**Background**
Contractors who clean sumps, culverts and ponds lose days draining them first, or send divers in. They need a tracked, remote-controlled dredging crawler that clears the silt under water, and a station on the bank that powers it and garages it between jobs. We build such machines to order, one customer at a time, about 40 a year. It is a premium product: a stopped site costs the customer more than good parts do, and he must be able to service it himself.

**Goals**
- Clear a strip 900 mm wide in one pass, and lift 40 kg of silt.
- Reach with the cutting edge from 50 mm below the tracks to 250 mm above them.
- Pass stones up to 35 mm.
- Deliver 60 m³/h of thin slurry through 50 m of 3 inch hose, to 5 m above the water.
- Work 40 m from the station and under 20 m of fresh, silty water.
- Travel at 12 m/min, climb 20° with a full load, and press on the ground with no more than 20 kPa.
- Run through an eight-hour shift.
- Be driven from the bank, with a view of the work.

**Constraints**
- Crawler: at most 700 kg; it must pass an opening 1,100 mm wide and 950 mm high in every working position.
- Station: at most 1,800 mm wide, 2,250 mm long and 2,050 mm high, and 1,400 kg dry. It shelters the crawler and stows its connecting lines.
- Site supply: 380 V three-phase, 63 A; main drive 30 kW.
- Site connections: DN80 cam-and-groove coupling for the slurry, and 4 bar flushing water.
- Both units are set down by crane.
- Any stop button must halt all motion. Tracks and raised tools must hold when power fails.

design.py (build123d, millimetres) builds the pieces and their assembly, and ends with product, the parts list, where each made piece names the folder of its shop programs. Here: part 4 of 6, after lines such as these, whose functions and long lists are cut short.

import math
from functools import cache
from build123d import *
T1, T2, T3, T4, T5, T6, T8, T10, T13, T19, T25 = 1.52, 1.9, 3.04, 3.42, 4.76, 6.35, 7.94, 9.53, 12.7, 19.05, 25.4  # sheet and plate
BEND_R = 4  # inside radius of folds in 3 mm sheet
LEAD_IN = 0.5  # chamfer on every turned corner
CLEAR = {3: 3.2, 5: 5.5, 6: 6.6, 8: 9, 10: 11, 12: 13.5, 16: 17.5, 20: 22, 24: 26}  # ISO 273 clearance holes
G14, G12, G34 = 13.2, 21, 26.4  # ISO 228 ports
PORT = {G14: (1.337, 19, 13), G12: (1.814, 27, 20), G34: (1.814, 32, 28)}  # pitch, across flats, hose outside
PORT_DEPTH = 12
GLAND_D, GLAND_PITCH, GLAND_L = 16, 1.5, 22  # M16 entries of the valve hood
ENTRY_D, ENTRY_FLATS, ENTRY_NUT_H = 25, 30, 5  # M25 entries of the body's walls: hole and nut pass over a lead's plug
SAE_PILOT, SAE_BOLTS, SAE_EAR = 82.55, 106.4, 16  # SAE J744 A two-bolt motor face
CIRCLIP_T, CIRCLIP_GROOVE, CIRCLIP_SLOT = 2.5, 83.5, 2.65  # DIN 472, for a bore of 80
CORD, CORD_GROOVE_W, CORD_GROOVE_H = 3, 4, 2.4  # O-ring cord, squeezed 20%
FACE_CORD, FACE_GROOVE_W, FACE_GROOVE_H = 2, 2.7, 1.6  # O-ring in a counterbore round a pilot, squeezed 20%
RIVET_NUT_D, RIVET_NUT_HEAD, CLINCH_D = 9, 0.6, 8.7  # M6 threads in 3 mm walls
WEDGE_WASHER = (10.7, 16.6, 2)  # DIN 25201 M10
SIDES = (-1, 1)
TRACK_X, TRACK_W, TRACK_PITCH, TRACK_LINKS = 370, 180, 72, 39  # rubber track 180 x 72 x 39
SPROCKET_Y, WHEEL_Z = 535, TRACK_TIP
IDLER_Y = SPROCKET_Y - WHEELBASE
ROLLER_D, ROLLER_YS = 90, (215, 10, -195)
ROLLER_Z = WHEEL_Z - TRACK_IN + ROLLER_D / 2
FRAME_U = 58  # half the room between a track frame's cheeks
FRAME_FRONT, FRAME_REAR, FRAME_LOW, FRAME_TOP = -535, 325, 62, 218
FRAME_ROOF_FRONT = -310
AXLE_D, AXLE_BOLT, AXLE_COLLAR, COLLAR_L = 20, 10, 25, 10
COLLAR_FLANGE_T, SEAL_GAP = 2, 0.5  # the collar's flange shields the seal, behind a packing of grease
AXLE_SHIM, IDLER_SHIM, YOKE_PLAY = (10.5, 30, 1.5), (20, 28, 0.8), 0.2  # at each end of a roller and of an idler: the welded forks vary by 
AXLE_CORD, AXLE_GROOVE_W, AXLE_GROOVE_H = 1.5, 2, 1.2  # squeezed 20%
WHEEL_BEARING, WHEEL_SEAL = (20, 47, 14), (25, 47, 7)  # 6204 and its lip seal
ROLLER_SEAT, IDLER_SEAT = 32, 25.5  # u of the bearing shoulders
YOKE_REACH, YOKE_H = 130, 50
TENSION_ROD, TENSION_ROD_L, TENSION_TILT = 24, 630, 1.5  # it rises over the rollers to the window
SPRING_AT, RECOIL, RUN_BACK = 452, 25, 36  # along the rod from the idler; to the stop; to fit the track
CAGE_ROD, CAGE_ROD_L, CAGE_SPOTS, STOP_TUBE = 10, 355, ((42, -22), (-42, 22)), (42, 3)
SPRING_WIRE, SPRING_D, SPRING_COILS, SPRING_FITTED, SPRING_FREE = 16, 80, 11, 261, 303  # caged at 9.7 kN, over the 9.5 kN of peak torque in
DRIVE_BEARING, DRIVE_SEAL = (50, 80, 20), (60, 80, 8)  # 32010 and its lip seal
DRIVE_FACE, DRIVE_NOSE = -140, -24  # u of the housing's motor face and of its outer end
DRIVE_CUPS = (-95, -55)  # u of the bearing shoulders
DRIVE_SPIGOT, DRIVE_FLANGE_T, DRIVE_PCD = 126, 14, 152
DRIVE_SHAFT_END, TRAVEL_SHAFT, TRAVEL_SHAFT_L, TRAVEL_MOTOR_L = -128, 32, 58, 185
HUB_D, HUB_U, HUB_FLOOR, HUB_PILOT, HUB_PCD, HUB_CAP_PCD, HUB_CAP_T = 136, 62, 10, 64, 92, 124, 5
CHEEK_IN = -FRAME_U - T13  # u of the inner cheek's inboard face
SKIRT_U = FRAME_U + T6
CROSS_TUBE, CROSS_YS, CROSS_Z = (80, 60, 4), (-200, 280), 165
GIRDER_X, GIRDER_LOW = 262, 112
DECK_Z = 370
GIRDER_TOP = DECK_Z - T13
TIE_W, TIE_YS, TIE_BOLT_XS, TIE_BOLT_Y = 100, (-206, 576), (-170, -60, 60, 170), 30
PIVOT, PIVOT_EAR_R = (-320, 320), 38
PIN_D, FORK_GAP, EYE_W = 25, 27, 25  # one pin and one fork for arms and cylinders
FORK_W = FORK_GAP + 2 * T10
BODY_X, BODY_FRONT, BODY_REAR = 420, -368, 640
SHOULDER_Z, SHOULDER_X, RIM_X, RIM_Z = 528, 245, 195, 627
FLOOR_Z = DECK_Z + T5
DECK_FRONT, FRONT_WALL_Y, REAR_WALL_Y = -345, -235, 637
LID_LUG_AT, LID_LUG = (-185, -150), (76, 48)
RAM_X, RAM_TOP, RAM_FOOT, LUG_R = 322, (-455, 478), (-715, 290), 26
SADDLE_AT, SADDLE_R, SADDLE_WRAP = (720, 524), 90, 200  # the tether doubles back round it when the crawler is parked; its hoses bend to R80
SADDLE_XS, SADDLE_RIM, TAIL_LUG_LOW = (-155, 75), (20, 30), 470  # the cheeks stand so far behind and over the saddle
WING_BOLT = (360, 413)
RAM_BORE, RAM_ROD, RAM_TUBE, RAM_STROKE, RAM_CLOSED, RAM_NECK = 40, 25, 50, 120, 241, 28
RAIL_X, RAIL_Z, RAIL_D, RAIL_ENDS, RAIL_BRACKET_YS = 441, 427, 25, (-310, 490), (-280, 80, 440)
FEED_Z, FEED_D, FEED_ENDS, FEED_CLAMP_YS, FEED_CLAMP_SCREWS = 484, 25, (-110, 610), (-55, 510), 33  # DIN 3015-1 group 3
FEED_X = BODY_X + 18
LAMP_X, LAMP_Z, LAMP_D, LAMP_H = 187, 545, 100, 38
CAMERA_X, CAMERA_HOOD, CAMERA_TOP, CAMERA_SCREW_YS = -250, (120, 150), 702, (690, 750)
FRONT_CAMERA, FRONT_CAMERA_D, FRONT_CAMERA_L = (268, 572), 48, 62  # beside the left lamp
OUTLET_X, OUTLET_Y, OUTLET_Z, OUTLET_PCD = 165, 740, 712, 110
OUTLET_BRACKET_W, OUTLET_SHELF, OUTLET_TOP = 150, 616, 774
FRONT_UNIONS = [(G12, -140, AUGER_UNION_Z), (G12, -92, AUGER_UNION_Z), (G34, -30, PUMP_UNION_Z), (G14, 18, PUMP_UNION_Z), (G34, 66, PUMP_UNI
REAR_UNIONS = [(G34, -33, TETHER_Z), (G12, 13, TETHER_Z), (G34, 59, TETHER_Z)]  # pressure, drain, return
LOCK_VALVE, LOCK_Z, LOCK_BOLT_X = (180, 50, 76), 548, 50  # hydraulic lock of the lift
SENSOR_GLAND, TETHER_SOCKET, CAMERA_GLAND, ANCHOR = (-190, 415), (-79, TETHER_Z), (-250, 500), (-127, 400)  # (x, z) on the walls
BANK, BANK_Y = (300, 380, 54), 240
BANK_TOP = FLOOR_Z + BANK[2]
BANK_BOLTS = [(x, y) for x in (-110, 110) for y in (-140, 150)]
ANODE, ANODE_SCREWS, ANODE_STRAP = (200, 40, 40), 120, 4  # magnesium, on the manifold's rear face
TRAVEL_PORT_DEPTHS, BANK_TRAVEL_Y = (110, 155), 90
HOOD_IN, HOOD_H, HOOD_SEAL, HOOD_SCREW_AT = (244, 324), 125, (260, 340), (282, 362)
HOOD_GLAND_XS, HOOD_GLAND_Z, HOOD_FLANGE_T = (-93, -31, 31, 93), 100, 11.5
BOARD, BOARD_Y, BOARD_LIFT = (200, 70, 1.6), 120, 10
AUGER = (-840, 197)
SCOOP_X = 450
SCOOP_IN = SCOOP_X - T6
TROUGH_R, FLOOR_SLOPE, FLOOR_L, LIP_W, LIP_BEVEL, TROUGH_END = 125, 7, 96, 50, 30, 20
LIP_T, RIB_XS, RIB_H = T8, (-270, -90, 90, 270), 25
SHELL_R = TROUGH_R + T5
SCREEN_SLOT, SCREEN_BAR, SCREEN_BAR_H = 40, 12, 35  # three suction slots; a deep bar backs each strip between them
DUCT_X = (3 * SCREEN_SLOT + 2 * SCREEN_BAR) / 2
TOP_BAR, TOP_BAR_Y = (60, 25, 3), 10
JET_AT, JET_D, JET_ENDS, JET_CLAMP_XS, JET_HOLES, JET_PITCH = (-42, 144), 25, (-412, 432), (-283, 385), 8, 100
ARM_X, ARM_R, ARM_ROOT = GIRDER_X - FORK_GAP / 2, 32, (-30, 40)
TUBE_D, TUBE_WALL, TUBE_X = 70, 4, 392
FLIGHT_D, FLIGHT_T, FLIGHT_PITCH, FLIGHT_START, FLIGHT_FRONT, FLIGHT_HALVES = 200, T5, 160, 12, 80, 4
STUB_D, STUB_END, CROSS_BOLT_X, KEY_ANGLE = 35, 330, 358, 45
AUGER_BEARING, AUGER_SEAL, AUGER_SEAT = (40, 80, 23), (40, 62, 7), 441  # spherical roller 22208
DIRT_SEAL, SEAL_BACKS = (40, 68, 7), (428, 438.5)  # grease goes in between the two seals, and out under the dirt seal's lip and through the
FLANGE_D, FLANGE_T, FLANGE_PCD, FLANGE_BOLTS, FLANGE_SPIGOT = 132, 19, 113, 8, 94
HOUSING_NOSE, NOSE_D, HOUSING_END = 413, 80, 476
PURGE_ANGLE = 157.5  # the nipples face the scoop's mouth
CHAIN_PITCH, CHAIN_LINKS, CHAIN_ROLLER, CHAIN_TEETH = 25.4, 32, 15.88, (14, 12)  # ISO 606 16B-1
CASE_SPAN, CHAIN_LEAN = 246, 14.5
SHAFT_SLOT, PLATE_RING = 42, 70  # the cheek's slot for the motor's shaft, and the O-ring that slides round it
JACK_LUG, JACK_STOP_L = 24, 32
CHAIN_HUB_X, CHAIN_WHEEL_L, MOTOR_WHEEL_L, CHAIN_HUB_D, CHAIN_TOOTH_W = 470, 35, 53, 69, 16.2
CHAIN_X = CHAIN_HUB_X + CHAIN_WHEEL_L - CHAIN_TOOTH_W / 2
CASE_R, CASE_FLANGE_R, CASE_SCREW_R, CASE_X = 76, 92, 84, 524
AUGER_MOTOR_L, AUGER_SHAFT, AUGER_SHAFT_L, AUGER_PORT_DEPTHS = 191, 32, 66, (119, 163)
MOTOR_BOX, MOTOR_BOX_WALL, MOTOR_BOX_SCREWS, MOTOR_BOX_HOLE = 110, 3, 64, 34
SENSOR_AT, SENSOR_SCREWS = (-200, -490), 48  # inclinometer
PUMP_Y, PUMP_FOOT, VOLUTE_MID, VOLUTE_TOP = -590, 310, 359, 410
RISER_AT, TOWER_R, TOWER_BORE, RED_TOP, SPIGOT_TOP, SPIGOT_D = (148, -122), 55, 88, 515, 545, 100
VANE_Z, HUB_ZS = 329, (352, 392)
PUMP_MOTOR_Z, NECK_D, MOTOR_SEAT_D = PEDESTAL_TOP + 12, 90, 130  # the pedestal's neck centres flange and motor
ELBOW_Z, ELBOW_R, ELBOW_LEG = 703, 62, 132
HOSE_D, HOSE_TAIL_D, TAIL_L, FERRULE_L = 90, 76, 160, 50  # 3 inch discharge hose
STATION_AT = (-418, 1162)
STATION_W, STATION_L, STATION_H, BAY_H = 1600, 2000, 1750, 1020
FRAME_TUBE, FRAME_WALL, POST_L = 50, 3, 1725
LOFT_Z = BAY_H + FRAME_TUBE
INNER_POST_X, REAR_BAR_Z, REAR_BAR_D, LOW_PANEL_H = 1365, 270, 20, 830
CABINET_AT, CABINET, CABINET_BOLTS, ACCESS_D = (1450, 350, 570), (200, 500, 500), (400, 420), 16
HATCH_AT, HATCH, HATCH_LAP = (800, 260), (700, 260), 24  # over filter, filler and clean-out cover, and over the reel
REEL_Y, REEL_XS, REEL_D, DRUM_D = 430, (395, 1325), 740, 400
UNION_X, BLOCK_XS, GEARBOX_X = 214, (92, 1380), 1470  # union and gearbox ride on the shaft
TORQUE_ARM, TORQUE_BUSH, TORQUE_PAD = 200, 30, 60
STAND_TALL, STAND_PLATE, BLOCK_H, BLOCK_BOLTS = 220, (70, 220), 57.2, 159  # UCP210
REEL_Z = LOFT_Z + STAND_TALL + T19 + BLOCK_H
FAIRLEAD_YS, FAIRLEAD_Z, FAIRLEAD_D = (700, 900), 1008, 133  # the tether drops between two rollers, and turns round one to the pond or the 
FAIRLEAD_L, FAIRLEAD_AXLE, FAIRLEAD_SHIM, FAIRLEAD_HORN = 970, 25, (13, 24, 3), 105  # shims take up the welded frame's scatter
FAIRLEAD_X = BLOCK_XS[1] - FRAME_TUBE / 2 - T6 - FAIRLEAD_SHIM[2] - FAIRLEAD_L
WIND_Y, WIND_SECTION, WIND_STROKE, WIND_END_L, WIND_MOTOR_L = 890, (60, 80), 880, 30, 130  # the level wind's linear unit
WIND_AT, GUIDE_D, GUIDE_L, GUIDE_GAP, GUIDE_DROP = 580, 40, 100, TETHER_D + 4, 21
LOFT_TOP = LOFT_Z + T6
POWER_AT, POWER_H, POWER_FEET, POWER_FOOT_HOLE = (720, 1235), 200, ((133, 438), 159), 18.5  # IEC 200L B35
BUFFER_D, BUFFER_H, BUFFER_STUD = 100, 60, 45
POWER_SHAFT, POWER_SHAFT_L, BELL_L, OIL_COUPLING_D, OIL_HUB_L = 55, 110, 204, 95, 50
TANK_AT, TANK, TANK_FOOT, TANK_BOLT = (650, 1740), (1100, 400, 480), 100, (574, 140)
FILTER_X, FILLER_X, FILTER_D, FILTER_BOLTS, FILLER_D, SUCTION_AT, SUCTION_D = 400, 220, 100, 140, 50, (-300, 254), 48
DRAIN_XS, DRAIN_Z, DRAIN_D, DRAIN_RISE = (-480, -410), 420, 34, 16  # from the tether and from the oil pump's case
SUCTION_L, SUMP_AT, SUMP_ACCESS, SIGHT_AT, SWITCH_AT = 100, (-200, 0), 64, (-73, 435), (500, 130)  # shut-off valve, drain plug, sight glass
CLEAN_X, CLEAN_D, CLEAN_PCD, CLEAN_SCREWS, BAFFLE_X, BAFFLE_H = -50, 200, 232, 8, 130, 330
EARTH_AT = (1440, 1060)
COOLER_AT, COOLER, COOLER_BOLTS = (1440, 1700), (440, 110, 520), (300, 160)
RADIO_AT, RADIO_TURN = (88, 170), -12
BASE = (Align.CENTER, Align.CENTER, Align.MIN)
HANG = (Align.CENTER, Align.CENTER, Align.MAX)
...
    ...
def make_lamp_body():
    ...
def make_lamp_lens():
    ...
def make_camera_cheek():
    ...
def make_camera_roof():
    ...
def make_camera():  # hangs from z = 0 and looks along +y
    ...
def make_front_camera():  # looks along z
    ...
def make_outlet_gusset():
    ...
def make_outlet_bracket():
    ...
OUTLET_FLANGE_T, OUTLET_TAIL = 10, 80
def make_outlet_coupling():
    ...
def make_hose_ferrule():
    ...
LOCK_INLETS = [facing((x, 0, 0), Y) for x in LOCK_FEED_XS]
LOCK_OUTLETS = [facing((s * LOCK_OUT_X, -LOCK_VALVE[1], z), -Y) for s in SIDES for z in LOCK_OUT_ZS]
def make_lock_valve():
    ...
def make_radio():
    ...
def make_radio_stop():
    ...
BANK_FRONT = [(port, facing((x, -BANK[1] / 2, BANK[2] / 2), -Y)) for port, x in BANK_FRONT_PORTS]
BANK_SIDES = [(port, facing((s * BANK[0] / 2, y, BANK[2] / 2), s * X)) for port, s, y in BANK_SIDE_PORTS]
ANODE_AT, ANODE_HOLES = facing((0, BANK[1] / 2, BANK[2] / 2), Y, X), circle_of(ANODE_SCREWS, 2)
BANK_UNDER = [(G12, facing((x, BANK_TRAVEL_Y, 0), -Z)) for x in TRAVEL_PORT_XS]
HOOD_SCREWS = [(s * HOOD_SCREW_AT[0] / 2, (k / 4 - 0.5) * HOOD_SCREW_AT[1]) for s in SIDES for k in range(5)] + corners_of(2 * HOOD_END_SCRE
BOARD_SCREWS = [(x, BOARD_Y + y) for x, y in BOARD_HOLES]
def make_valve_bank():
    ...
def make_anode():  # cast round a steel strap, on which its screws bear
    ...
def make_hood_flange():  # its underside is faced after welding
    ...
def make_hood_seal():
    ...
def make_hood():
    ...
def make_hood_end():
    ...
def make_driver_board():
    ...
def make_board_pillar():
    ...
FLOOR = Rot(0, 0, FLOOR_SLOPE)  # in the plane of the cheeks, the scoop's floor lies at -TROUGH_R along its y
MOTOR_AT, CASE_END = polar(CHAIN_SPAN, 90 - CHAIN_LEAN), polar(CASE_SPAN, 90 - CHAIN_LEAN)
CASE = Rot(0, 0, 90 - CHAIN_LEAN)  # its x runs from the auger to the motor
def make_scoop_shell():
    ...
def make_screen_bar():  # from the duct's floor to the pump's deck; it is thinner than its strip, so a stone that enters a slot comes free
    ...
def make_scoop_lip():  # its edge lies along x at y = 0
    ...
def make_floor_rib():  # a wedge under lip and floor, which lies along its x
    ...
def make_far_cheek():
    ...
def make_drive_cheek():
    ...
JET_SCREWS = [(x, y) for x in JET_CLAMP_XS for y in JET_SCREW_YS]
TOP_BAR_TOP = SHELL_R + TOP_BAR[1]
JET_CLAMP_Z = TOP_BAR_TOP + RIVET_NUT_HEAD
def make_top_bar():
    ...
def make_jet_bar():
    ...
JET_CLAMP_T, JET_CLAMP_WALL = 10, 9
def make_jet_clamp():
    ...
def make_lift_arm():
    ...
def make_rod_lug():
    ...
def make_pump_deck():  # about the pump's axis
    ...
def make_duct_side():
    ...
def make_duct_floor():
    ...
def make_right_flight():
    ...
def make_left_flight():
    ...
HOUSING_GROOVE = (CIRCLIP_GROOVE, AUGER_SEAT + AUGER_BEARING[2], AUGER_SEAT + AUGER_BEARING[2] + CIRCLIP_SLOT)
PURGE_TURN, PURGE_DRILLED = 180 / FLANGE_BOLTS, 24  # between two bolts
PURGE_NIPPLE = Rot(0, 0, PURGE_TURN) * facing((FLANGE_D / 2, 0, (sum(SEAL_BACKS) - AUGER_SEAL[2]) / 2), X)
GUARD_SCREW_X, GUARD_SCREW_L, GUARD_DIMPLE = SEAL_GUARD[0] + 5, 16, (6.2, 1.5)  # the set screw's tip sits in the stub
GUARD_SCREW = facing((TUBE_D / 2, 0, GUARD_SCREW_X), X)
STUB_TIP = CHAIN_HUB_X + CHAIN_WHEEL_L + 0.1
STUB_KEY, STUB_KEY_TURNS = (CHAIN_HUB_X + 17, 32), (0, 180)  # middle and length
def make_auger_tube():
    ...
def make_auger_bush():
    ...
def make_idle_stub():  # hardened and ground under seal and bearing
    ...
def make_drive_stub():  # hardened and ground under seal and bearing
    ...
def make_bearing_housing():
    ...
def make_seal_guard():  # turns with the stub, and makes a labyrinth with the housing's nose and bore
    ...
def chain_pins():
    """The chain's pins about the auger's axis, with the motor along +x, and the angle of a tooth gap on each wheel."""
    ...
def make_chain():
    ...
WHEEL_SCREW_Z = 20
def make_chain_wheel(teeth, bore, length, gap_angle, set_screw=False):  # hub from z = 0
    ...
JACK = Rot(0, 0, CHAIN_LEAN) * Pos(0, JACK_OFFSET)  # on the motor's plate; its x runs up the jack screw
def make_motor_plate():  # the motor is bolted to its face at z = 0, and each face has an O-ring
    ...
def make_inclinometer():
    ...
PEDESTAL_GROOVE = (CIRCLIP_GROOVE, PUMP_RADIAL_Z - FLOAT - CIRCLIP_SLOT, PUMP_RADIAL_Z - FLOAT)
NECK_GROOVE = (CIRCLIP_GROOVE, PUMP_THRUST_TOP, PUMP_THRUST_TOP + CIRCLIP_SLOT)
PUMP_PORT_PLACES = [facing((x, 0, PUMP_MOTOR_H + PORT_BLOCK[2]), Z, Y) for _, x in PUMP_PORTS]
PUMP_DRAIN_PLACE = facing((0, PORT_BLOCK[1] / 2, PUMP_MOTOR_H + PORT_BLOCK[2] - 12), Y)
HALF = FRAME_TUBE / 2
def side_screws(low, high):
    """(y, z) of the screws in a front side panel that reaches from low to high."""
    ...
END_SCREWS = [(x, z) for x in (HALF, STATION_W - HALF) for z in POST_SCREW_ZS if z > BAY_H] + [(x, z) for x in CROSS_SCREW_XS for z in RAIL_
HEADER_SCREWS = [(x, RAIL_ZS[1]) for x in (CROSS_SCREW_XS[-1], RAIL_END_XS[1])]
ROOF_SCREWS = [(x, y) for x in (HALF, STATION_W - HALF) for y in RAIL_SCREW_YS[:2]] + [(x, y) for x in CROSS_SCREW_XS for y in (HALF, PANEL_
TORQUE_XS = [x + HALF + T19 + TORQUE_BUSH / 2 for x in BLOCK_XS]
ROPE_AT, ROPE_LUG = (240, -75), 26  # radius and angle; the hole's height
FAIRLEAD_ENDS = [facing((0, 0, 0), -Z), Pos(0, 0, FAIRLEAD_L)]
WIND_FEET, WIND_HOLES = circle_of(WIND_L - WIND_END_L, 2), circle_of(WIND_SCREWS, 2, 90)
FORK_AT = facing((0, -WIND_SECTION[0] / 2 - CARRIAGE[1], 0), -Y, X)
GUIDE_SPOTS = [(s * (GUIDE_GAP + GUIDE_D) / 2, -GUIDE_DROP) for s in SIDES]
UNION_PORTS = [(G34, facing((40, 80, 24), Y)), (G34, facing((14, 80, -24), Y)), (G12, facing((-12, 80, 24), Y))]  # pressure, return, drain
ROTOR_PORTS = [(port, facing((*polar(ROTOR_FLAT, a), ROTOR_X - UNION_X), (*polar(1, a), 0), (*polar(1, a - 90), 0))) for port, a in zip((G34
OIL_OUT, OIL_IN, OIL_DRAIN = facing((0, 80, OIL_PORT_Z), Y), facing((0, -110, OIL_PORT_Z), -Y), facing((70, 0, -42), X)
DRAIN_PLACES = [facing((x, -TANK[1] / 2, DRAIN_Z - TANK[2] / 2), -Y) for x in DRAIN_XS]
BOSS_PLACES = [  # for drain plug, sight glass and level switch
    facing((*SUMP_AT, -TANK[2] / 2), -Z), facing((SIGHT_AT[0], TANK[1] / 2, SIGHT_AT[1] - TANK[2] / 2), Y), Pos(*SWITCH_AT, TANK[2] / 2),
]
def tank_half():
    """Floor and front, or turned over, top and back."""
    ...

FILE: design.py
def make_tank_bottom():
    with BuildPart() as half:
        add(tank_half())
        drill(SUCTION_D + 0.5, T3, [facing((SUCTION_AT[0], -TANK[1] / 2, SUCTION_AT[1] - TANK[2] / 2), -Y)])
        drill(DRAIN_D + 0.5, T3, DRAIN_PLACES + BOSS_PLACES[:1])
    return half.part


def make_tank_top():
    under = -TANK[2] / 2
    with BuildPart() as half:
        add(tank_half())
        drill(FILTER_D + 1, T3, on_face(under, [(FILTER_X, 0)], -1))
        drill(FILLER_D + 0.5, T3, on_face(under, [(FILLER_X, 0)], -1))
        drill(CLEAN_D, T3, on_face(under, [(CLEAN_X, 0)], -1))
        drill(DRAIN_D + 0.5, T3, [Rot(180, 0, 0) * place for place in BOSS_PLACES[1:]])
    return half.part


def make_filter_ring():  # the tank's top closes its threads
    with BuildPart() as flange:
        with BuildSketch():
            Circle(FILTER_BOLTS / 2 + 14)
            holes(FILTER_D + 1, [(0, 0)])
            holes(6, circle_of(FILTER_BOLTS, 4, 45))
        extrude(amount=T8)
    return flange.part


def clean_out(bore, screw, t):
    """Ring, gasket or cover of the tank's clean-out."""
    with BuildPart() as disc:
        with BuildSketch():
            Circle(CLEAN_PCD / 2 + 14)
            holes(screw, circle_of(CLEAN_PCD, CLEAN_SCREWS))
            if bore:
                holes(bore, [(0, 0)])
        extrude(amount=t)
    return disc.part


def make_cover_ring():  # the tank's top closes its threads
    return clean_out(CLEAN_D, 6, T8)


def make_tank_gasket():
    return clean_out(CLEAN_D, CLEAR[6], T1)


def make_tank_cover():
    return clean_out(0, CLEAR[6], T5)


def make_baffle():  # between return and suction; its cut corners let the tank drain
    w, floor = TANK[1] / 2 - T3, T3 - TANK[2] / 2
    with BuildPart() as baffle:
        with BuildSketch():
            Polygon((30 - w, floor), (w - 30, floor), (w, floor + 30), (w, floor + BAFFLE_H), (-w, floor + BAFFLE_H), (-w, floor + 30), align=None)
        extrude(amount=T3)
    return baffle.part


def make_tank_boss():
    with BuildPart() as boss:
        revolve(section(-T3, [(DRAIN_D, 0), (DRAIN_D + 8, DRAIN_RISE)], [(G12, DRAIN_RISE)]), Axis.Z)
    return boss.part


def make_drain_plug():
    with BuildPart() as plug:
        Cylinder(G12 / 2, PORT_DEPTH, align=HANG)
        add(hexagon(PORT[G12][1], 0, 9))
    return plug.part


def make_sight_glass():
    with BuildPart() as glass:
        add(make_drain_plug())
        drill(16, 2, [Pos(0, 0, 9)])
    return glass.part


SWITCH_H = 40


def make_level_switch():
    with BuildPart() as switch:
        add(make_drain_plug())
        revolve(section(-150, [(8, -140), (18, -110), (8, 0), (20, SWITCH_H)]), Axis.Z)
    return switch.part


def make_suction_stub():  # with its shut-off valve
    with BuildPart() as stub:
        revolve(section(-20, [(SUCTION_D, 0), (SUCTION_D + 14, 4), (SUCTION_D, 20), (SUCTION_D + 30, 64), (SUCTION_D + 4, SUCTION_L)], [(SUCTION_D - 8, SUCTION_L)]), Axis.Z)
        with Locations(facing((SUCTION_D / 2 + 10, 0, 42), X)):
            Cylinder(9, 24, align=BASE)
            with Locations((45, 0, 24)):
                Box(120, 20, 5, align=BASE)
    return stub.part


def make_drain_socket():
    with BuildPart() as socket:
        revolve(section(-20, [(DRAIN_D, 0), (DRAIN_D + 8, DRAIN_RISE)], [(15, DRAIN_RISE - PORT_DEPTH - 2), (G12, DRAIN_RISE)]), Axis.Z)
    return socket.part


def make_tank_end():
    with BuildPart() as end:
        with BuildSketch():
            RectangleRounded(*TANK[1:], BEND_R)
        extrude(amount=T3)
    return end.part


def make_tank_foot():
    with BuildPart() as foot:
        with BuildSketch():
            RectangleRounded(TANK_FOOT - 10, TANK[1] - 40, 8)
            holes(CLEAR[10], [(TANK_BOLT[0] - TANK[0] / 2, s * TANK_BOLT[1]) for s in SIDES])
        extrude(amount=T6)
    return foot.part


FILTER_PORTS = [(G34, facing((0, -35, 32), -Y))]


def make_return_filter():
    with BuildPart() as unit:
        revolve(section(-260, [(FILTER_D, 0), (FILTER_BOLTS + 20, 6)]), Axis.Z)
        with BuildSketch():
            RectangleRounded(100, 70, 12)
        extrude(amount=62)
        drill(CLEAR[6], 6, on_face(6, circle_of(FILTER_BOLTS, 4, 45)))
        for port, place in FILTER_PORTS:
            drill(port, PORT_DEPTH + 2, [place])
    return unit.part


def make_filler_neck(d, rise, cap):  # with its breather cap
    with BuildPart() as socket:
        revolve(section(-20, [(d, 0), (d + 14, 4), (d, rise - 20), (cap, rise)], [(d - 8, rise)]), Axis.Z)
    return socket.part


COOLER_PORTS = [(G34, facing((COOLER[0] / 2 - 30, -COOLER[1] / 2, z), -Y)) for z in (COOLER[2] - 30, 60)]  # out and in
FAN_LEAD = facing((COOLER[0] / 2, 0, 120), X)


def make_oil_cooler():  # its fan blows toward +y
    w, deep, h = COOLER
    with BuildPart() as cooler:
        with BuildSketch():
            RectangleRounded(w, COOLER_BOLTS[1] + 30, 8)
            holes(CLEAR[10], corners_of(*COOLER_BOLTS))
        extrude(amount=6)
        Box(w, deep, h, align=BASE)
        with Locations(facing((0, -deep / 2, h / 2 - 20), -Y)):  # fan
            Cylinder(w / 2 - 45, 50, align=BASE)
            Cylinder(45, 110, align=BASE)
        with Locations(FAN_LEAD):  # terminal box
            Box(60, 60, 40)
        with Locations(*[(0, deep / 2, z) for z in range(70, h - 60, 30)]):
            Box(w - 30, 16, 16, mode=Mode.SUBTRACT)
        for port, place in COOLER_PORTS:
            drill(port, PORT_DEPTH + 2, [place])
    return cooler.part


CABINET_SCREWS = corners_of(*CABINET_BOLTS)
CABINET_GLAND_YS = [70 * k - 210 for k in range(7)]
STOP_PLACES = [facing((CABINET[0] / 2, -140, 120), X), facing((-50, CABINET[1] / 2, 20), Y)]  # outside, and in reach from the bay
MAINS_AT, MAINS_SCREWS, MAINS_FLANGE_T = facing((20, CABINET[1] / 2, 170), Y), corners_of(90, 90), 4


def make_cabinet():  # its door faces the bay, its controls the open side at +x
    deep, w, h = CABINET
    with BuildPart() as cabinet:
        Box(deep, w, h)
        with Locations((-deep / 2, 0, 0)):
            Box(8, w - 24, h - 24)
        with Locations(*[facing((deep / 2, y, z), X) for y in (-20, 60, 140) for z in (40, 120)]):  # isolator, switches and signal lamps
            Cylinder(14, 12, align=BASE)
        with Locations(*on_face(h / 2, [(0, y) for y in CABINET_GLAND_YS])):
            Cylinder(18, 24, align=BASE)
        drill(6, 12, [MAINS_AT * spot for spot in on_face(0, MAINS_SCREWS)])
        drill(8, 16, [facing((deep / 2, y, z), X) for y, z in CABINET_SCREWS])
        drill(22, 30, STOP_PLACES)
    return cabinet.part


def make_mains_inlet():  # IEC 60309, 63 A, five poles
    with BuildPart() as inlet:
        with BuildSketch():
            RectangleRounded(110, 110, 8)
            holes(CLEAR[6], MAINS_SCREWS)
        extrude(amount=MAINS_FLANGE_T)
        Cylinder(38, 80, align=BASE)
        drill(69.5, 67, [Pos(0, 0, 80)])
        with Locations((0, 0, 13)), PolarLocations(18.25, 5):
            Cylinder(4, 50, align=BASE)
    return inlet.part


LUG_T, LUG_L, LUG_BARREL = 2, 34, 8.5


def make_earth_lug():  # its wire leaves along -y
    with BuildPart() as terminal:
        with BuildSketch():
            Circle(8)
            Rectangle(LUG_BARREL, LUG_L - 14, align=(Align.CENTER, Align.MAX))
            holes(8.4, [(0, 0)])
        extrude(amount=LUG_T)
        with Locations(facing((0, -LUG_L, LUG_BARREL / 2 + 0.5), -Y)):
            Cylinder(LUG_BARREL / 2, 16, align=HANG)
    return terminal.part


def make_stop_button():
    with BuildPart() as button:
        revolve(section(-28, [(22, 0), (30, 16), (40, 30)]), Axis.Z)
    return button.part


# ================================================================ places
def side(x):
    """For a plate drawn in (y, z), with its thickness from x toward +x."""
    return Plane.YZ.offset(x).location


def both(x, t, origin=(0, 0)):
    """For two such plates whose inner faces are x from the middle."""
    return [side(-x - t) * Pos(*origin), side(x) * Pos(*origin)]


def across(y):
    """For a plate drawn in (x, z), with its thickness from y toward -y."""
    return Plane.XZ.offset(-y).location


def on_track(s, u, y=SPROCKET_Y, z=WHEEL_Z, way=1):
    return facing((s * (TRACK_X + u), y, z), s * way * X)


def track_plate(s, u, t):
    return side(s * (TRACK_X + u + t / 2) - t / 2)


def on_scoop(x):
    return side(x) * Pos(*AUGER)


def spread(places, spots, z=0, way=1):
    """Spots (x, y) at height z of each place."""
    return [place * spot for place in places for spot in on_face(z, spots, way)]


def moved(place, inner):
    return [place * p for p in inner]


def axis_of(place):
    return Plane(place).z_dir


def turned(place, toward):
    return facing(place.position, axis_of(place), toward)


def copies(piece, places):
    return [place * piece for place in places]


if __name__ == "__main__":
    # tracks: on each side three rollers and the idler, each with a bearing, a seal and a collar at both ends
    drives = [on_track(s, 0) for s in SIDES]
    rollers = [on_track(s, 0, y, ROLLER_Z) for s in SIDES for y in ROLLER_YS]
    idlers = [on_track(s, 0, IDLER_Y) for s in SIDES]
    wheel_ends = [wheel * facing((0, 0, e * seat), e * Z) for wheels, seat in ((rollers, ROLLER_SEAT), (idlers, IDLER_SEAT)) for wheel in wheels for e in SIDES]
    drive_bearings = [on_track(s, u, way=way) for s in SIDES for u, way in zip(DRIVE_CUPS, SIDES)]
    travel_motors = [on_track(s, DRIVE_FACE) for s in SIDES]
    rod_way = Vector(0, *polar(1, TENSION_TILT))
    tensioners = [facing((s * TRACK_X, IDLER_Y, WHEEL_Z), rod_way, s * X) for s in SIDES]

    def on_rod(along, way=1):
        return spread(tensioners, [(0, 0)], along, way)

    def on_cage(along, way=1):
        return [place * spot for s, place in zip(SIDES, tensioners) for spot in on_face(along, [(u, -s * w) for u, w in CAGE_SPOTS], way)]

    def across_rod(along):
        """For a plate with the cage's holes, whose outboard one lies low on both sides."""
        return [tensioners[0] * Pos(0, 0, along), tensioners[1] * facing((0, 0, along + T13), -Z)]

    # lift
    ram_way = Vector(0, *RAM_FOOT) - Vector(0, *RAM_TOP)
    rams = [facing((s * RAM_X, *RAM_TOP), ram_way, -s * X) for s in SIDES]
    ram_out = ram_way.length - RAM_CLOSED
    pins = [facing((s * x, *at), s * X) for x, at in ((GIRDER_X + T10, PIVOT), (RAM_X + FORK_W / 2, RAM_TOP), (RAM_X + FORK_W / 2, RAM_FOOT)) for s in SIDES]

    def forks(origin=(0, 0)):
        return both(RAM_X - FORK_W / 2, T10, origin) + both(RAM_X + FORK_GAP / 2, T10, origin)

    # auger
    def round_auger(angle):
        return Vector(0, *polar(1, angle))

    stubs = [facing((0, *AUGER), s * X, round_auger(KEY_ANGLE)) for s in SIDES]
    cross_bolts = [stub * facing((0, s * TUBE_D / 2, CROSS_BOLT_X), s * Y) for s, stub in zip(SIDES, stubs)]
    housings = [facing((0, *AUGER), s * X, round_auger(PURGE_ANGLE - s * PURGE_TURN)) for s in SIDES]
    guards = [facing((0, *AUGER), s * X, axis_of(cross_bolts[0])) for s in SIDES]
    auger_bearings = spread(housings, [(0, 0)], AUGER_SEAT)
    flight_xs = [FLIGHT_START + (k + 1) * FLIGHT_PITCH / 2 for k in range(FLIGHT_HALVES)]
    flights = {s: [facing((s * x, *AUGER), -s * X, round_auger(180 + 360 * (FLIGHT_FRONT - x) / FLIGHT_PITCH)) for x in flight_xs] for s in SIDES}
    auger_motor = facing((T13 - SCOOP_IN, AUGER[0] + MOTOR_AT[0], AUGER[1] + MOTOR_AT[1]), -X)
    motor_wheel = auger_motor * Pos(0, 0, CHAIN_HUB_X + CHAIN_WHEEL_L - MOTOR_WHEEL_L - SCOOP_IN + T13)
    jack = auger_motor * JACK * facing((0, 0, -JACK_LUG / 2), X)
    auger_gap, motor_gap = (90 - CHAIN_LEAN + a for a in chain_pins()[1])
    case_rim = on_scoop(T5 - CASE_X) * CASE
    jet = (AUGER[0] + JET_AT[0], AUGER[1] + JET_AT[1])
    jet_clamps = [on_scoop(x - T19 / 2) for x in JET_CLAMP_XS]
    jet_elbow = facing((JET_ENDS[0], *jet), -X)
    inclinometer = Pos(*SENSOR_AT, PUMP_FOOT)

    # pump
    pump = Pos(0, PUMP_Y, 0)
    pump_motor = pump * Pos(0, 0, PUMP_MOTOR_Z)
    riser = pump * Pos(*RISER_AT, 0)
    hose_tail = riser * facing((0, ELBOW_LEG, ELBOW_Z), Y)
    outlet = facing((OUTLET_X, OUTLET_Y, OUTLET_Z), -Y)
    end_washers = [*[pin * facing((0, 0, PIN[0]), -Z) for pin in pins], stubs[0] * Pos(0, 0, STUB_TIP), *spread(idlers, [(0, 0)], IDLER_AXLE[0], -1)]
    impeller_washer = pump * facing((0, 0, HUB_ZS[0]), -Z)
    lock_washers = [*spread(end_washers, [(0, 0)], T4), impeller_washer * Pos(0, 0, T8)]
    end_bolts = spread(lock_washers, [(0, 0)], WEDGE_WASHER[2])

    # body
    bank = Pos(0, BANK_Y, FLOOR_Z)
    bank_top = Pos(0, BANK_Y, BANK_TOP)
    hood = bank_top * Pos(0, 0, HOOD_FLANGE_T)
    hood_holes = [hood * facing((x, s * (HOOD_IN[1] / 2 + T5), HOOD_GLAND_Z), s * Y) for s in SIDES for x in HOOD_GLAND_XS]
    wall_glands = [facing((SENSOR_GLAND[0], FRONT_WALL_Y, SENSOR_GLAND[1]), -Y), *[facing((x, REAR_WALL_Y, z), Y) for x, z in (CAMERA_GLAND, TETHER_SOCKET)]]
    lamps = [facing((s * LAMP_X, FRONT_WALL_Y, LAMP_Z), -Y) for s in SIDES]
    front_camera = facing((FRONT_CAMERA[0], FRONT_WALL_Y, FRONT_CAMERA[1]), -Y)
    lock_valve = Pos(0, FRONT_WALL_Y, LOCK_Z)
    anchor = facing((ANCHOR[0], REAR_WALL_Y, ANCHOR[1]), Y)
    feed_clamps = [facing((-BODY_X, y, FEED_Z), -X) for y in FEED_CLAMP_YS]
    feed_front, feed_elbow = facing((-FEED_X, FEED_ENDS[0], FEED_Z), -Y), facing((-FEED_X, FEED_ENDS[1], FEED_Z), Y, -Z)
    camera = Pos(CAMERA_X, sum(CAMERA_SCREW_YS) / 2, CAMERA_TOP)
    radio = Location((*RADIO_AT, RIM_Z + T3), (0, 0, RADIO_TURN))

    # station
    station = Pos(*STATION_AT, 0)
    far, rear = STATION_W - HALF, STATION_L - HALF
    post_spots = [(HALF, HALF), (far, rear), (HALF, rear), (far, HALF)]

    def upright(x, y, z, turn=0):
        return station * Location((x, y, z), (0, 0, turn))

    def lengthwise(x, z, holes_way=X, y=FRAME_TUBE, way=Y):
        return station * facing((x, y, z), way, holes_way)

    def crosswise(y, z, holes_way=Y):
        return station * facing((FRAME_TUBE, y, z), X, holes_way)

    def back_to_front(x):
        return station * facing((x, STATION_L, 0), -X, -Y)

    lie = RIVET_NUT_HEAD  # the panels lie on the heads of their nuts
    near_panels, far_panels = [station * side(-lie - T2), back_to_front(-lie)], [station * side(STATION_W + lie), back_to_front(STATION_W + lie + T2)]
    end_panels = [station * across(-lie), station * Pos(STATION_W, STATION_L) * Rot(0, 0, 180) * across(-lie)]
    roofs = [upright(0, 0, STATION_H + lie), upright(STATION_W, STATION_L, STATION_H + lie, 180)]
    panel_screws = [
        spread(near_panels[:1], side_screws(0, STATION_H), 0, -1) + spread(near_panels[1:], side_screws(0, STATION_H), T2),
        spread(far_panels[:1], side_screws(BAY_H, STATION_H), T2) + spread(far_panels[1:], side_screws(BAY_H, STATION_H) + side_screws(0, LOW_PANEL_H), 0, -1),
        spread(end_panels[:1], END_SCREWS, T2),
        spread(end_panels[1:], END_SCREWS, T2),
        spread(roofs, ROOF_SCREWS, T2),
    ]
    hatches = spread(roofs, [HATCH_AT], T2)
    in_header = [panel_screws[2][END_SCREWS.index(spot)] for spot in HEADER_SCREWS]
    stand_plates = [upright(x, REEL_Y, LOFT_Z + STAND_TALL) for x in BLOCK_XS]
    torque_bushes = [station * facing((x, REEL_Y, REEL_Z - TORQUE_ARM), X) for x in TORQUE_XS]
    fairleads = [station * facing((FAIRLEAD_X, y, FAIRLEAD_Z), X) for y in FAIRLEAD_YS]
    fairlead_ends = [roller * end for end in FAIRLEAD_ENDS for roller in fairleads]
    cheek_xs = (FAIRLEAD_X - FAIRLEAD_SHIM[2] - T6, BLOCK_XS[1] - HALF - T6)
    level_wind, carriage = (upright(x, WIND_Y, LOFT_Z + T19 + WIND_SECTION[1] / 2) for x in (sum(REEL_XS) / 2, WIND_AT))
    wind_pads, fork = spread([level_wind], WIND_FEET, -WIND_SECTION[1] / 2 - T19), carriage * FORK_AT
    guides = spread([fork], GUIDE_SPOTS, T13)
    reel = station * facing((0, REEL_Y, REEL_Z), X)
    pillow_rings = [station * facing((x, REEL_Y, REEL_Z), -s * X) for s, x in zip(SIDES, BLOCK_XS)]
    rotor, rope_lug = reel * Pos(0, 0, UNION_X), reel * facing((*polar(*ROPE_AT), REEL_XS[0] - T5), (*polar(1, ROPE_AT[1]), 0), (*polar(1, ROPE_AT[1] - 90), 0))
    rotary_union, gearbox = upright(UNION_X, REEL_Y, REEL_Z), upright(GEARBOX_X, REEL_Y, REEL_Z)
    power = station * facing((*POWER_AT, LOFT_TOP + BUFFER_H + POWER_H), X)
    oil_pump = power * Pos(0, 0, -BELL_L)
    tank = upright(*TANK_AT, LOFT_TOP + T6 + TANK[2] / 2)
    oil_filter, drain_sockets = tank * Pos(FILTER_X, 0, TANK[2] / 2 + T8), moved(tank, DRAIN_PLACES)
    suction = tank * facing((SUCTION_AT[0], -TANK[1] / 2, SUCTION_AT[1] - TANK[2] / 2), -Y)
    bosses, clean_out_at = moved(tank, BOSS_PLACES), tank * Pos(CLEAN_X, 0, TANK[2] / 2)
    sump, sight, level = spread(bosses, [(0, 0)], DRAIN_RISE)
    cooler, cabinet, earth = upright(*COOLER_AT, LOFT_TOP, -90), upright(*CABINET_AT), upright(*EARTH_AT, LOFT_TOP)

    # hose fittings, each as (port, place)
    def fitted(place, ports):
        return [(port, place * p) for port, p in ports]

    def of_size(port, fittings):
        return [place for size, place in fittings if size == port]

    bank_front, bank_sides, bank_under = (fitted(bank, ports) for ports in (BANK_FRONT, BANK_SIDES, BANK_UNDER))
    lock_in, lock_out = (fitted(lock_valve, [(G14, p) for p in ports]) for ports in (LOCK_INLETS, LOCK_OUTLETS))
    ram_elbows = [(G14, turned(ram * p, Z)) for ram in rams for p in ram_ports()]
    pump_drain = [(G14, pump_motor * PUMP_DRAIN_PLACE)]
    union_fittings, filter_fittings, cooler_fittings = fitted(rotary_union, UNION_PORTS), fitted(oil_filter, FILTER_PORTS), fitted(cooler, COOLER_PORTS)
    reel_elbows = fitted(rotor, ROTOR_PORTS)
    oil_out, drain_fittings = fitted(oil_pump, [(G34, OIL_OUT), (G12, OIL_DRAIN)]), [(G12, socket * Pos(0, 0, DRAIN_RISE)) for socket in drain_sockets]
    straights = bank_front + bank_sides + bank_under + lock_in + lock_out + pump_drain + union_fittings + filter_fittings + cooler_fittings + oil_out + drain_fittings
    travel_elbows = [(G12, turned(motor * p, -Y)) for motor in travel_motors for p in orbital_ports(TRAVEL_PORT_DEPTHS)]
    auger_elbows = [(G12, turned(auger_motor * p, Y)) for p in orbital_ports(AUGER_PORT_DEPTHS)]
    pump_elbows = [(G34, pump_motor * p) for p in PUMP_PORT_PLACES]

    front_unions = [(port, facing((x, FRONT_WALL_Y, z), -Y)) for port, x, z in FRONT_UNIONS]
    rear_unions = [(port, facing((x, REAR_WALL_Y, z), Y)) for port, x, z in REAR_UNIONS]
    unions = front_unions + rear_unions
    hose_elbows = [(port, turned(place * facing((0, 0, -UNION_SHANK), -Z), way)) for (port, place), way in zip(rear_unions, (-X, X + 2 * Z, X))]

    def behind(places, wall):
        return spread(places, [(0, 0)], -wall, -1)

    assembly = Compound(children=[
        # chassis and track frames
        *copies(make_cross_tube(), [side(-CROSS_TUBE_L / 2) * Pos(y, CROSS_Z) for y in CROSS_YS]),  # Cross tube
        *copies(make_girder(), both(GIRDER_X, T10)),  # Girder
        *copies(make_chassis_tie(), [Location((0, y, GIRDER_TOP), (0, 0, turn)) for y, turn in zip(TIE_YS, (0, 180))]),  # Chassis tie
        *copies(make_pivot_ear(), both(GIRDER_X - FORK_GAP - T10, T10)),  # Pivot ear
        *copies(make_inner_cheek(), [track_plate(s, CHEEK_IN, T13) for s in SIDES]),  # Inner cheek
        *copies(make_outer_cheek(), [track_plate(s, FRAME_U, T6) for s in SIDES]),  # Outer cheek
        *copies(make_spring_wall(), across_rod(SPRING_AT + SPRING_FITTED)),  # Spring wall
        *copies(make_frame_roof(), [Pos(s * TRACK_X, (FRAME_ROOF_FRONT + FRAME_REAR) / 2, FRAME_TOP) for s in SIDES]),  # Frame roof
        Pos(-TRACK_X - SKIRT_U - T3, 0, 0) * make_right_side_plate(),  # Right side plate-1
        Pos(TRACK_X + SKIRT_U + T3, 0, 0) * make_left_side_plate(),  # Left side plate-1
        *copies(make_tail_plate(), [Location((s * (TRACK_X + SKIRT_U + T3), ROLLER_YS[0], 0), (0, 0, 90 + 90 * s)) for s in SIDES]),  # Tail plate
        *copies(make_edge_strip(), [track_plate(s, SKIRT_U, T6) for s in SIDES]),  # Edge strip
        *copies(make_track(), [side(s * TRACK_X) * Pos(SPROCKET_Y, WHEEL_Z) for s in SIDES]),  # Track
        # rollers and idlers
        *copies(make_roller(), rollers),  # Roller
        *copies(make_roller_axle(), rollers),  # Roller axle
        *copies(make_washer(*AXLE_SHIM), [roller * facing((0, 0, s * FRAME_U), -s * Z) for roller in rollers for s in SIDES]),  # Axle shim
        *copies(make_hex_bolt(AXLE_BOLT, 25), spread(rollers, [(0, 0)], CHEEK_IN, -1) + spread(rollers, [(0, 0)], SKIRT_U + T3)),  # Axle bolt
        *copies(make_idler_hub(), idlers),  # Idler hub
        *copies(make_idler_disc(), spread(idlers, [(0, 0)], -T19 / 2)),  # Idler disc
        *copies(make_idler_axle(), idlers),  # Idler axle
        *copies(make_inner_ring(*WHEEL_BEARING), wheel_ends),  # Wheel bearing inner
        *copies(make_outer_ring(*WHEEL_BEARING), wheel_ends),  # Wheel bearing outer
        *copies(make_lip_seal(*WHEEL_SEAL), spread(wheel_ends, [(0, 0)], WHEEL_BEARING[2] + SEAL_GAP)),  # Wheel seal
        *copies(make_seal_collar(), spread(wheel_ends, [(0, 0)], WHEEL_BEARING[2])),  # Seal collar
        *copies(make_washer(IDLER_SHIM[0] + 0.1, *IDLER_SHIM[1:]), spread(wheel_ends[-4:], [(0, 0)], WHEEL_BEARING[2] + COLLAR_L)),  # Idler shim
        *copies(make_o_ring(AXLE_D - AXLE_GROOVE_H, AXLE_CORD), spread(wheel_ends, [(0, 0)], WHEEL_BEARING[2] + COLLAR_L / 2)),  # Axle O-ring
        *copies(make_yoke_arm(), [track_plate(s, u, T6) * Location((IDLER_Y, WHEEL_Z, 0), (0, 0, TENSION_TILT)) for s in SIDES for u in (-YOKE_U - T6, YOKE_U)]),  # Yoke arm
        *copies(make_yoke_head(), on_rod(YOKE_REACH)),  # Yoke head
        *copies(make_threaded_rod(TENSION_ROD, TENSION_ROD_L), on_rod(YOKE_REACH, -1)),  # Tension rod
        *copies(make_recoil_spring(), on_rod(SPRING_AT)),  # Recoil spring
        *copies(make_spring_seat(), across_rod(SPRING_AT - T13)),  # Spring seat
        *copies(make_spring_stop(), on_rod(SPRING_AT)),  # Spring stop
        *copies(make_tension_nut(), on_rod(SPRING_AT - T13, -1) + on_rod(SPRING_AT - T13 - T19, -1)),  # Tension nut
        *copies(make_threaded_rod(CAGE_ROD, CAGE_ROD_L), on_cage(SPRING_AT - T13 - 14, -1)),  # Cage rod
        *copies(make_lock_nut(CAGE_ROD), on_cage(SPRING_AT - T13, -1) + on_cage(SPRING_AT + SPRING_FITTED + T13)),  # Cage nut
        # travel drives
        *copies(make_drive_housing(), drives),  # Drive housing
        *copies(make_cap_screw(10, 25), spread(drives, circle_of(DRIVE_PCD, 6), CHEEK_IN - DRIVE_FLANGE_T, -1)),  # Housing screw
        *copies(make_taper_cup(*DRIVE_BEARING), drive_bearings),  # Drive bearing cup
        *copies(make_taper_cone(*DRIVE_BEARING), drive_bearings),  # Drive bearing cone
        *copies(make_lip_seal(*DRIVE_SEAL), spread(drives, [(0, 0)], DRIVE_NOSE - LEAD_IN - DRIVE_SEAL[2])),  # Drive seal
        *copies(make_drive_shaft(), drives),  # Drive shaft
        *copies(make_end_cap(DRIVE_BORE, 7), spread(drives, [(0, 0)], T19 / 2 + 5)),  # Shaft cap
        *copies(make_shaft_nut(DRIVE_BEARING[0], 70, 11), spread(drives, [(0, 0)], DRIVE_NUT_U, -1)),  # Drive nut
        *copies(make_sprocket(), spread(drives, [(0, 0)], -T19 / 2)),  # Sprocket
        *copies(make_hub(), drives),  # Hub
        *copies(make_cap_screw(10, 40), spread(drives, circle_of(HUB_PCD, 6), T19 / 2 + HUB_FLOOR)),  # Hub screw
        *copies(make_hub_cap(), spread(drives, [(0, 0)], HUB_U)),  # Hub cap
        *copies(make_cap_screw(5, 12), spread(drives, circle_of(HUB_CAP_PCD, 6, 30), HUB_U + HUB_CAP_T)),  # Hub cap screw
        *copies(make_o_ring(SAE_PILOT + FACE_GROOVE_W, FACE_CORD), spread(travel_motors, [(0, 0)], FACE_GROOVE_H / 2)),  # Travel motor O-ring
        *copies(make_orbital_motor(TRAVEL_MOTOR_L, TRAVEL_SHAFT, 90, TRAVEL_PORT_DEPTHS), travel_motors),  # Travel motor
        *copies(make_motor_shaft(TRAVEL_SHAFT, TRAVEL_SHAFT_L, 45), travel_motors),  # Travel motor shaft
        *copies(make_cap_screw(12, 35), spread(travel_motors, circle_of(SAE_BOLTS, 2, 90), -SAE_EAR, -1)),  # Travel motor screw
        # body
        Pos(0, 0, DECK_Z) * make_deck(),  # Deck-1
        *copies(make_hex_bolt(10, 16), on_face(FLOOR_Z, DECK_BOLTS)),  # Deck bolt
        across(FRONT_WALL_Y + T5) * make_front_wall(),  # Front wall-1
        across(REAR_WALL_Y) * make_rear_wall(),  # Rear wall-1
        across(REAR_WALL_Y - T5) * make_anchor_post(),  # Anchor post-1
        Pos(0, 0, 0) * make_right_shoulder(),  # Right shoulder-1
        Pos(0, 0, 0) * make_left_shoulder(),  # Left shoulder-1
        Pos(0, 0, 0) * make_brow(),  # Brow-1
        Pos(0, 0, RIM_Z - T3) * make_rear_rim(),  # Rear rim-1
        *copies(make_wing(), [Location((s * (INSIDE_X - WING_W / 2), DECK_FRONT + T5 / 2, FLOOR_Z), (0, 0, 90 - 90 * s)) * across(T5 / 2) for s in SIDES]),  # Wing
        *copies(make_hex_bolt(8, 12), [facing((s * WING_BOLT[0], DECK_FRONT, WING_BOLT[1]), -Y) for s in SIDES]),  # Wing bolt
        *copies(make_lifting_lug(), forks()[:2]),  # Lifting lug
        *copies(make_cylinder_lug(), forks()[2:]),  # Cylinder lug
        side(SADDLE_XS[0] - T10) * make_tail_lug(),  # Tail lug-1
        side(SADDLE_XS[0]) * Pos(*SADDLE_AT) * make_tether_saddle(),  # Tether saddle-1
        side(SADDLE_XS[1]) * make_saddle_cheek(),  # Saddle cheek-1
        Pos(0, 0, RIM_Z) * make_lid(),  # Lid-1
        across(LID_LUG_AT[1]) * Pos(LID_LUG_AT[0], RIM_Z + T3) * make_lid_handle(),  # Lid handle-1
        *copies(make_clinch_nut(), on_face(RIM_Z - T3, LID_SCREWS, -1)),  # Lid nut
        *copies(make_button_screw(12), on_face(RIM_Z + T3, LID_SCREWS)),  # Lid screw
        facing((-RAIL_X, RAIL_ENDS[0], RAIL_Z), Y) * make_hose_rail(),  # Hose rail-1
        *copies(make_rail_bracket(), [across(y) * Pos(-RAIL_X, RAIL_Z) for y in RAIL_BRACKET_YS]),  # Rail bracket
        facing((-FEED_X, FEED_ENDS[0], FEED_Z), Y) * make_feed_pipe(),  # Feed pipe-1
        *copies(make_pipe_clamp(), feed_clamps),  # Pipe clamp
        *copies(make_clamp_plate(), [clamp * Pos(0, 0, -T3 - T6) for clamp in feed_clamps]),  # Clamp plate
        *copies(make_cap_screw(6, 40), spread(feed_clamps, circle_of(FEED_CLAMP_SCREWS, 2), 2 * (FEED_X - BODY_X) - 7)),  # Pipe clamp screw
        feed_front * make_pipe_end(40, 19),  # Pipe ferrule-1
        *copies(make_pipe_elbow(), [feed_elbow, jet_elbow]),  # Pipe elbow
        *copies(make_lamp_body(), lamps),  # Lamp
        *copies(make_lamp_lens(), spread(lamps, [(0, 0)], LAMP_H - 8)),  # Lamp lens
        *copies(make_camera_cheek(), [side(CAMERA_X + s * (CAMERA_HOOD[0] - T5) / 2 - T5 / 2) for s in SIDES]),  # Camera cheek
        Pos(CAMERA_X, 0, CAMERA_TOP) * make_camera_roof(),  # Camera roof-1
        camera * make_camera(),  # Camera-1
        front_camera * make_front_camera(),  # Front camera-1
        *copies(make_button_screw(12), on_face(CAMERA_TOP + T3, [(CAMERA_X, y) for y in CAMERA_SCREW_YS])),  # Camera screw
        Pos(OUTLET_X, 0, 0) * make_outlet_bracket(),  # Outlet bracket-1
        *copies(make_outlet_gusset(), [side(OUTLET_X + s * (OUTLET_BRACKET_W / 2 - T6) - T6 / 2) for s in SIDES]),  # Outlet gusset
        outlet * make_outlet_coupling(),  # Outlet coupling-1
        *copies(make_cap_screw(8, 30), spread([outlet], circle_of(OUTLET_PCD, 4, 45), OUTLET_FLANGE_T)),  # Outlet screw
        *copies(make_lock_nut(8), spread([outlet], circle_of(OUTLET_PCD, 4, 45), -T6, -1)),  # Outlet nut
        *copies(make_hose_ferrule(), [outlet * Pos(0, 0, OUTLET_TAIL - FERRULE_L), hose_tail * Pos(0, 0, TAIL_L - FERRULE_L)]),  # Hose ferrule
        anchor * make_eye_bolt(16, 35, 63, 35, 27),  # Anchor eye-1
        radio * make_radio(),  # Radio-1
        radio * make_radio_stop(),  # Radio stop bar-1
        # valves and electronics
        bank * make_valve_bank(),  # Valve bank-1
        *copies(make_hex_bolt(10, 20), spread([bank], BANK_BOLTS, -T5, -1)),  # Bank bolt
        bank * ANODE_AT * make_anode(),  # Anode-1
        *copies(make_cap_screw(8, 16), spread([bank * ANODE_AT], ANODE_HOLES, ANODE_STRAP)),  # Anode screw
        bank_top * make_hood_flange(),  # Hood flange-1
        bank_top * Pos(0, 0, -CORD_GROOVE_H / 2) * make_hood_seal(),  # Hood seal-1
        hood * make_hood(),  # Hood-1
        *copies(make_hood_end(), [hood * across(y) for y in (-HOOD_IN[1] / 2, HOOD_IN[1] / 2 + T5)]),  # Hood end
        *copies(make_cap_screw(6, 25), spread([hood], HOOD_SCREWS)),  # Hood screw
        *copies(make_board_pillar(), spread([bank_top], BOARD_SCREWS)),  # Board pillar
        bank_top * Pos(0, BOARD_Y, BOARD_LIFT) * make_driver_board(),  # Driver board-1
        *copies(make_cap_screw(3, 6), spread([bank_top], BOARD_SCREWS, BOARD_LIFT + BOARD[2])),  # Board screw
        *copies(make_hood_socket(), hood_holes[:5] + hood_holes[7:]),  # Hood socket
        *copies(make_gland(), wall_glands[:2]),  # Cable gland
        *copies(make_gland_insert(), wall_glands[:2]),  # Gland insert
        wall_glands[2] * make_tether_connector(),  # Tether connector-1
        *copies(make_vent_plug(), hood_holes[5:7]),  # Hood vent plug
        *copies(make_nut(GLAND_D, 20, 4), behind(hood_holes, T5)),  # Gland nut
        *copies(make_nut(ENTRY_D, ENTRY_FLATS, ENTRY_NUT_H), behind(wall_glands + lamps + [front_camera], T5)),  # Wall nut
        lock_valve * make_lock_valve(),  # Lock valve-1
        *copies(make_cap_screw(8, 65), [lock_valve * facing((s * LOCK_BOLT_X, -LOCK_VALVE[1], 0), -Y) for s in SIDES]),  # Lock valve screw
        *copies(make_lock_nut(8), [lock_valve * facing((s * LOCK_BOLT_X, T5, 0), Y) for s in SIDES]),  # Lock valve nut
        *copies(make_straight_fitting(G14), of_size(G14, straights)),  # Small fitting
        *copies(make_straight_fitting(G12), of_size(G12, straights)),  # Medium fitting
        *copies(make_straight_fitting(G34), of_size(G34, straights)),  # Large fitting
        *copies(make_elbow_fitting(G14), of_size(G14, ram_elbows)),  # Small elbow
        *copies(make_elbow_fitting(G12), of_size(G12, travel_elbows + reel_elbows)),  # Medium elbow
        *copies(make_elbow_fitting(G34), of_size(G34, pump_elbows + reel_elbows)),  # Large elbow
        *copies(make_banjo(), of_size(G12, auger_elbows)),  # Banjo
        *copies(make_banjo_bolt(), spread(of_size(G12, auger_elbows), [(0, 0)], BANJO_H)),  # Banjo bolt
        *copies(make_bulkhead_union(G14), of_size(G14, unions)),  # Small union
        *copies(make_bulkhead_union(G12), of_size(G12, unions)),  # Medium union
        *copies(make_bulkhead_union(G34), of_size(G34, unions)),  # Large union
        *copies(make_nut(G14, 19, 6), behind(of_size(G14, unions), T5)),  # Small union nut
        *copies(make_nut(G12, 27, 7), behind(of_size(G12, unions), T5)),  # Medium union nut
        *copies(make_nut(G34, 32, 8), behind(of_size(G34, unions), T5)),  # Large union nut
        *copies(make_hose_elbow(G12), of_size(G12, hose_elbows)),  # Medium hose elbow
        *copies(make_hose_elbow(G34), of_size(G34, hose_elbows)),  # Large hose elbow
        # lift
        *copies(make_cylinder_barrel(), rams),  # Cylinder barrel
        *copies(make_cylinder_rod(), spread(rams, [(0, 0)], ram_out)),  # Cylinder rod
        *copies(make_pin(), pins),  # Pin
        *copies(make_end_washer(), end_washers),  # End washer
        *copies(make_washer(*WEDGE_WASHER), lock_washers),  # Lock washer
        *copies(make_hex_bolt(10, 20), end_bolts[:-1]),  # End bolt
        *copies(make_grease_nipple(), spread(pins, [(0, 0)], PIN_HEAD) + [drive * DRIVE_NIPPLE for drive in drives] + [housing * PURGE_NIPPLE for housing in housings]),  # Grease nipple
        *copies(make_lift_arm(), both(ARM_X - T13 / 2, T13, AUGER)),  # Lift arm
        *copies(make_arm_bush(), [facing((s * ARM_X, *PIVOT), X) for s in SIDES]),  # Arm bush
        *copies(make_rod_lug(), forks(AUGER)),  # Rod lug
        # scoop
        on_scoop(0) * make_scoop_shell(),  # Scoop shell-1
        Location((0, *AUGER), (FLOOR_SLOPE, 0, 0)) * Pos(0, -FLOOR_L - LIP_W, -SHELL_R) * make_scoop_lip(),  # Scoop lip-1
        *copies(make_floor_rib(), [on_scoop(x - T10 / 2) * FLOOR for x in RIB_XS]),  # Floor rib
        on_scoop(-SCOOP_X) * make_drive_cheek(),  # Drive cheek-1
        on_scoop(SCOOP_IN) * make_far_cheek(),  # Far cheek-1
        on_scoop(0) * Pos(TOP_BAR_Y, SHELL_R + TOP_BAR[1] / 2) * make_top_bar(),  # Top bar-1
        pump * Pos(0, 0, PUMP_FOOT - T8) * make_pump_deck(),  # Pump deck-1
        *copies(make_duct_side(), both(DUCT_X, T5, AUGER)),  # Duct side
        on_scoop(0) * make_duct_floor(),  # Duct floor-1
        *copies(make_screen_bar(), both((SCREEN_SLOT + SCREEN_BAR - T10) / 2, T10, AUGER)),  # Screen bar
        on_scoop(0) * Pos(*JET_AT) * Rot(0, 0, -20) * make_jet_bar(),  # Jet bar-1
        facing((JET_ENDS[1], *jet), X) * make_pipe_end(8, 0),  # Jet bar cap-1
        *copies(make_jet_clamp(), jet_clamps),  # Jet clamp
        *copies(make_rivet_nut(), spread([Pos(0, *AUGER)], JET_SCREWS, TOP_BAR_TOP)),  # Top bar nut
        *copies(make_cap_screw(6, 25), spread([Pos(0, *AUGER)], JET_SCREWS, JET_CLAMP_Z + JET_CLAMP_T)),  # Jet clamp screw
        *copies(make_set_screw(6, 10), [facing((x, jet[0] - JET_D / 2 - 10, jet[1]), -Y) for x in JET_CLAMP_XS]),  # Jet set screw
        inclinometer * make_inclinometer(),  # Inclinometer-1
        *copies(make_button_screw(12), spread([inclinometer], circle_of(SENSOR_SCREWS, 2), 6)),  # Inclinometer screw
        # auger and its drive
        stubs[1] * make_auger_tube(),  # Auger tube-1
        *copies(make_right_flight(), flights[-1]),  # Right flight
        *copies(make_left_flight(), flights[1]),  # Left flight
        *copies(make_auger_bush(), stubs),  # Auger bush
        stubs[0] * make_drive_stub(),  # Drive stub-1
        stubs[1] * make_idle_stub(),  # Idle stub-1
        *copies(make_hex_bolt(12, 90), cross_bolts),  # Cross bolt
        *copies(make_lock_nut(12), spread(cross_bolts, [(0, 0)], -TUBE_D, -1)),  # Cross nut
        *copies(make_bearing_housing(), housings),  # Bearing housing
        *copies(make_hex_bolt(6, 25), spread(housings, circle_of(FLANGE_PCD, FLANGE_BOLTS), SCOOP_IN - FLANGE_T, -1)),  # Flange bolt
        *copies(make_inner_ring(*AUGER_BEARING), auger_bearings),  # Auger bearing inner
        *copies(make_outer_ring(*AUGER_BEARING), auger_bearings),  # Auger bearing outer
        *copies(make_lip_seal(*AUGER_SEAL), spread(housings, [(0, 0)], SEAL_BACKS[1], -1)),  # Auger seal
        *copies(make_lip_seal(*DIRT_SEAL), spread(housings, [(0, 0)], SEAL_BACKS[0], -1)),  # Dirt seal
        *copies(make_seal_guard(), guards),  # Seal guard
        *copies(make_set_screw(6, GUARD_SCREW_L), [guard * GUARD_SCREW * Pos(0, 0, GUARD_SCREW_L - (TUBE_D - STUB_D) / 2 - GUARD_DIMPLE[1]) for guard in guards]),  # Guard set screw
        *copies(make_circlip(), [housings[0] * Pos(0, 0, HOUSING_GROOVE[1]), pump * Pos(0, 0, PEDESTAL_GROOVE[2] - CIRCLIP_T), pump * Pos(0, 0, NECK_GROOVE[1]), housings[1] * Pos(0, 0, HOUSING_GROOVE[1])]),  # Circlip
        housings[1] * Pos(0, 0, HOUSING_END - LEAD_IN) * make_end_cap(AUGER_BEARING[1], 8),  # End cap-1
        *copies(make_key(STUB_D, STUB_KEY[1]), [stubs[0] * Location((0, 0, STUB_KEY[0]), (0, 0, turn)) for turn in STUB_KEY_TURNS]),  # Stub key
        stubs[0] * Pos(0, 0, CHAIN_HUB_X) * make_chain_wheel(CHAIN_TEETH[0], STUB_D, CHAIN_WHEEL_L, KEY_ANGLE - auger_gap),  # Auger chain wheel-1
        motor_wheel * make_chain_wheel(CHAIN_TEETH[1], AUGER_SHAFT, MOTOR_WHEEL_L, 90 - motor_gap, set_screw=True),  # Motor chain wheel-1
        motor_wheel * facing((0, AUGER_SHAFT / 2 + 16, WHEEL_SCREW_Z), Y) * make_set_screw(8, 16),  # Chain wheel set screw-1
        on_scoop(-CHAIN_X) * CASE * make_chain(),  # Chain-1

        auger_motor * make_orbital_motor(AUGER_MOTOR_L, AUGER_SHAFT, -45, AUGER_PORT_DEPTHS, corners_of(MOTOR_BOX_SCREWS, MOTOR_BOX_SCREWS)),  # Auger motor-1
        auger_motor * make_motor_shaft(AUGER_SHAFT, AUGER_SHAFT_L, 45),  # Auger motor shaft-1
        auger_motor * make_motor_plate(),  # Motor plate-1
        auger_motor * Pos(0, 0, FACE_GROOVE_H / 2) * make_o_ring(SAE_PILOT + FACE_GROOVE_W, FACE_CORD),  # Auger motor O-ring-1
        auger_motor * Pos(0, 0, T13 - CORD_GROOVE_H / 2) * make_o_ring(PLATE_RING),  # Motor plate O-ring-1
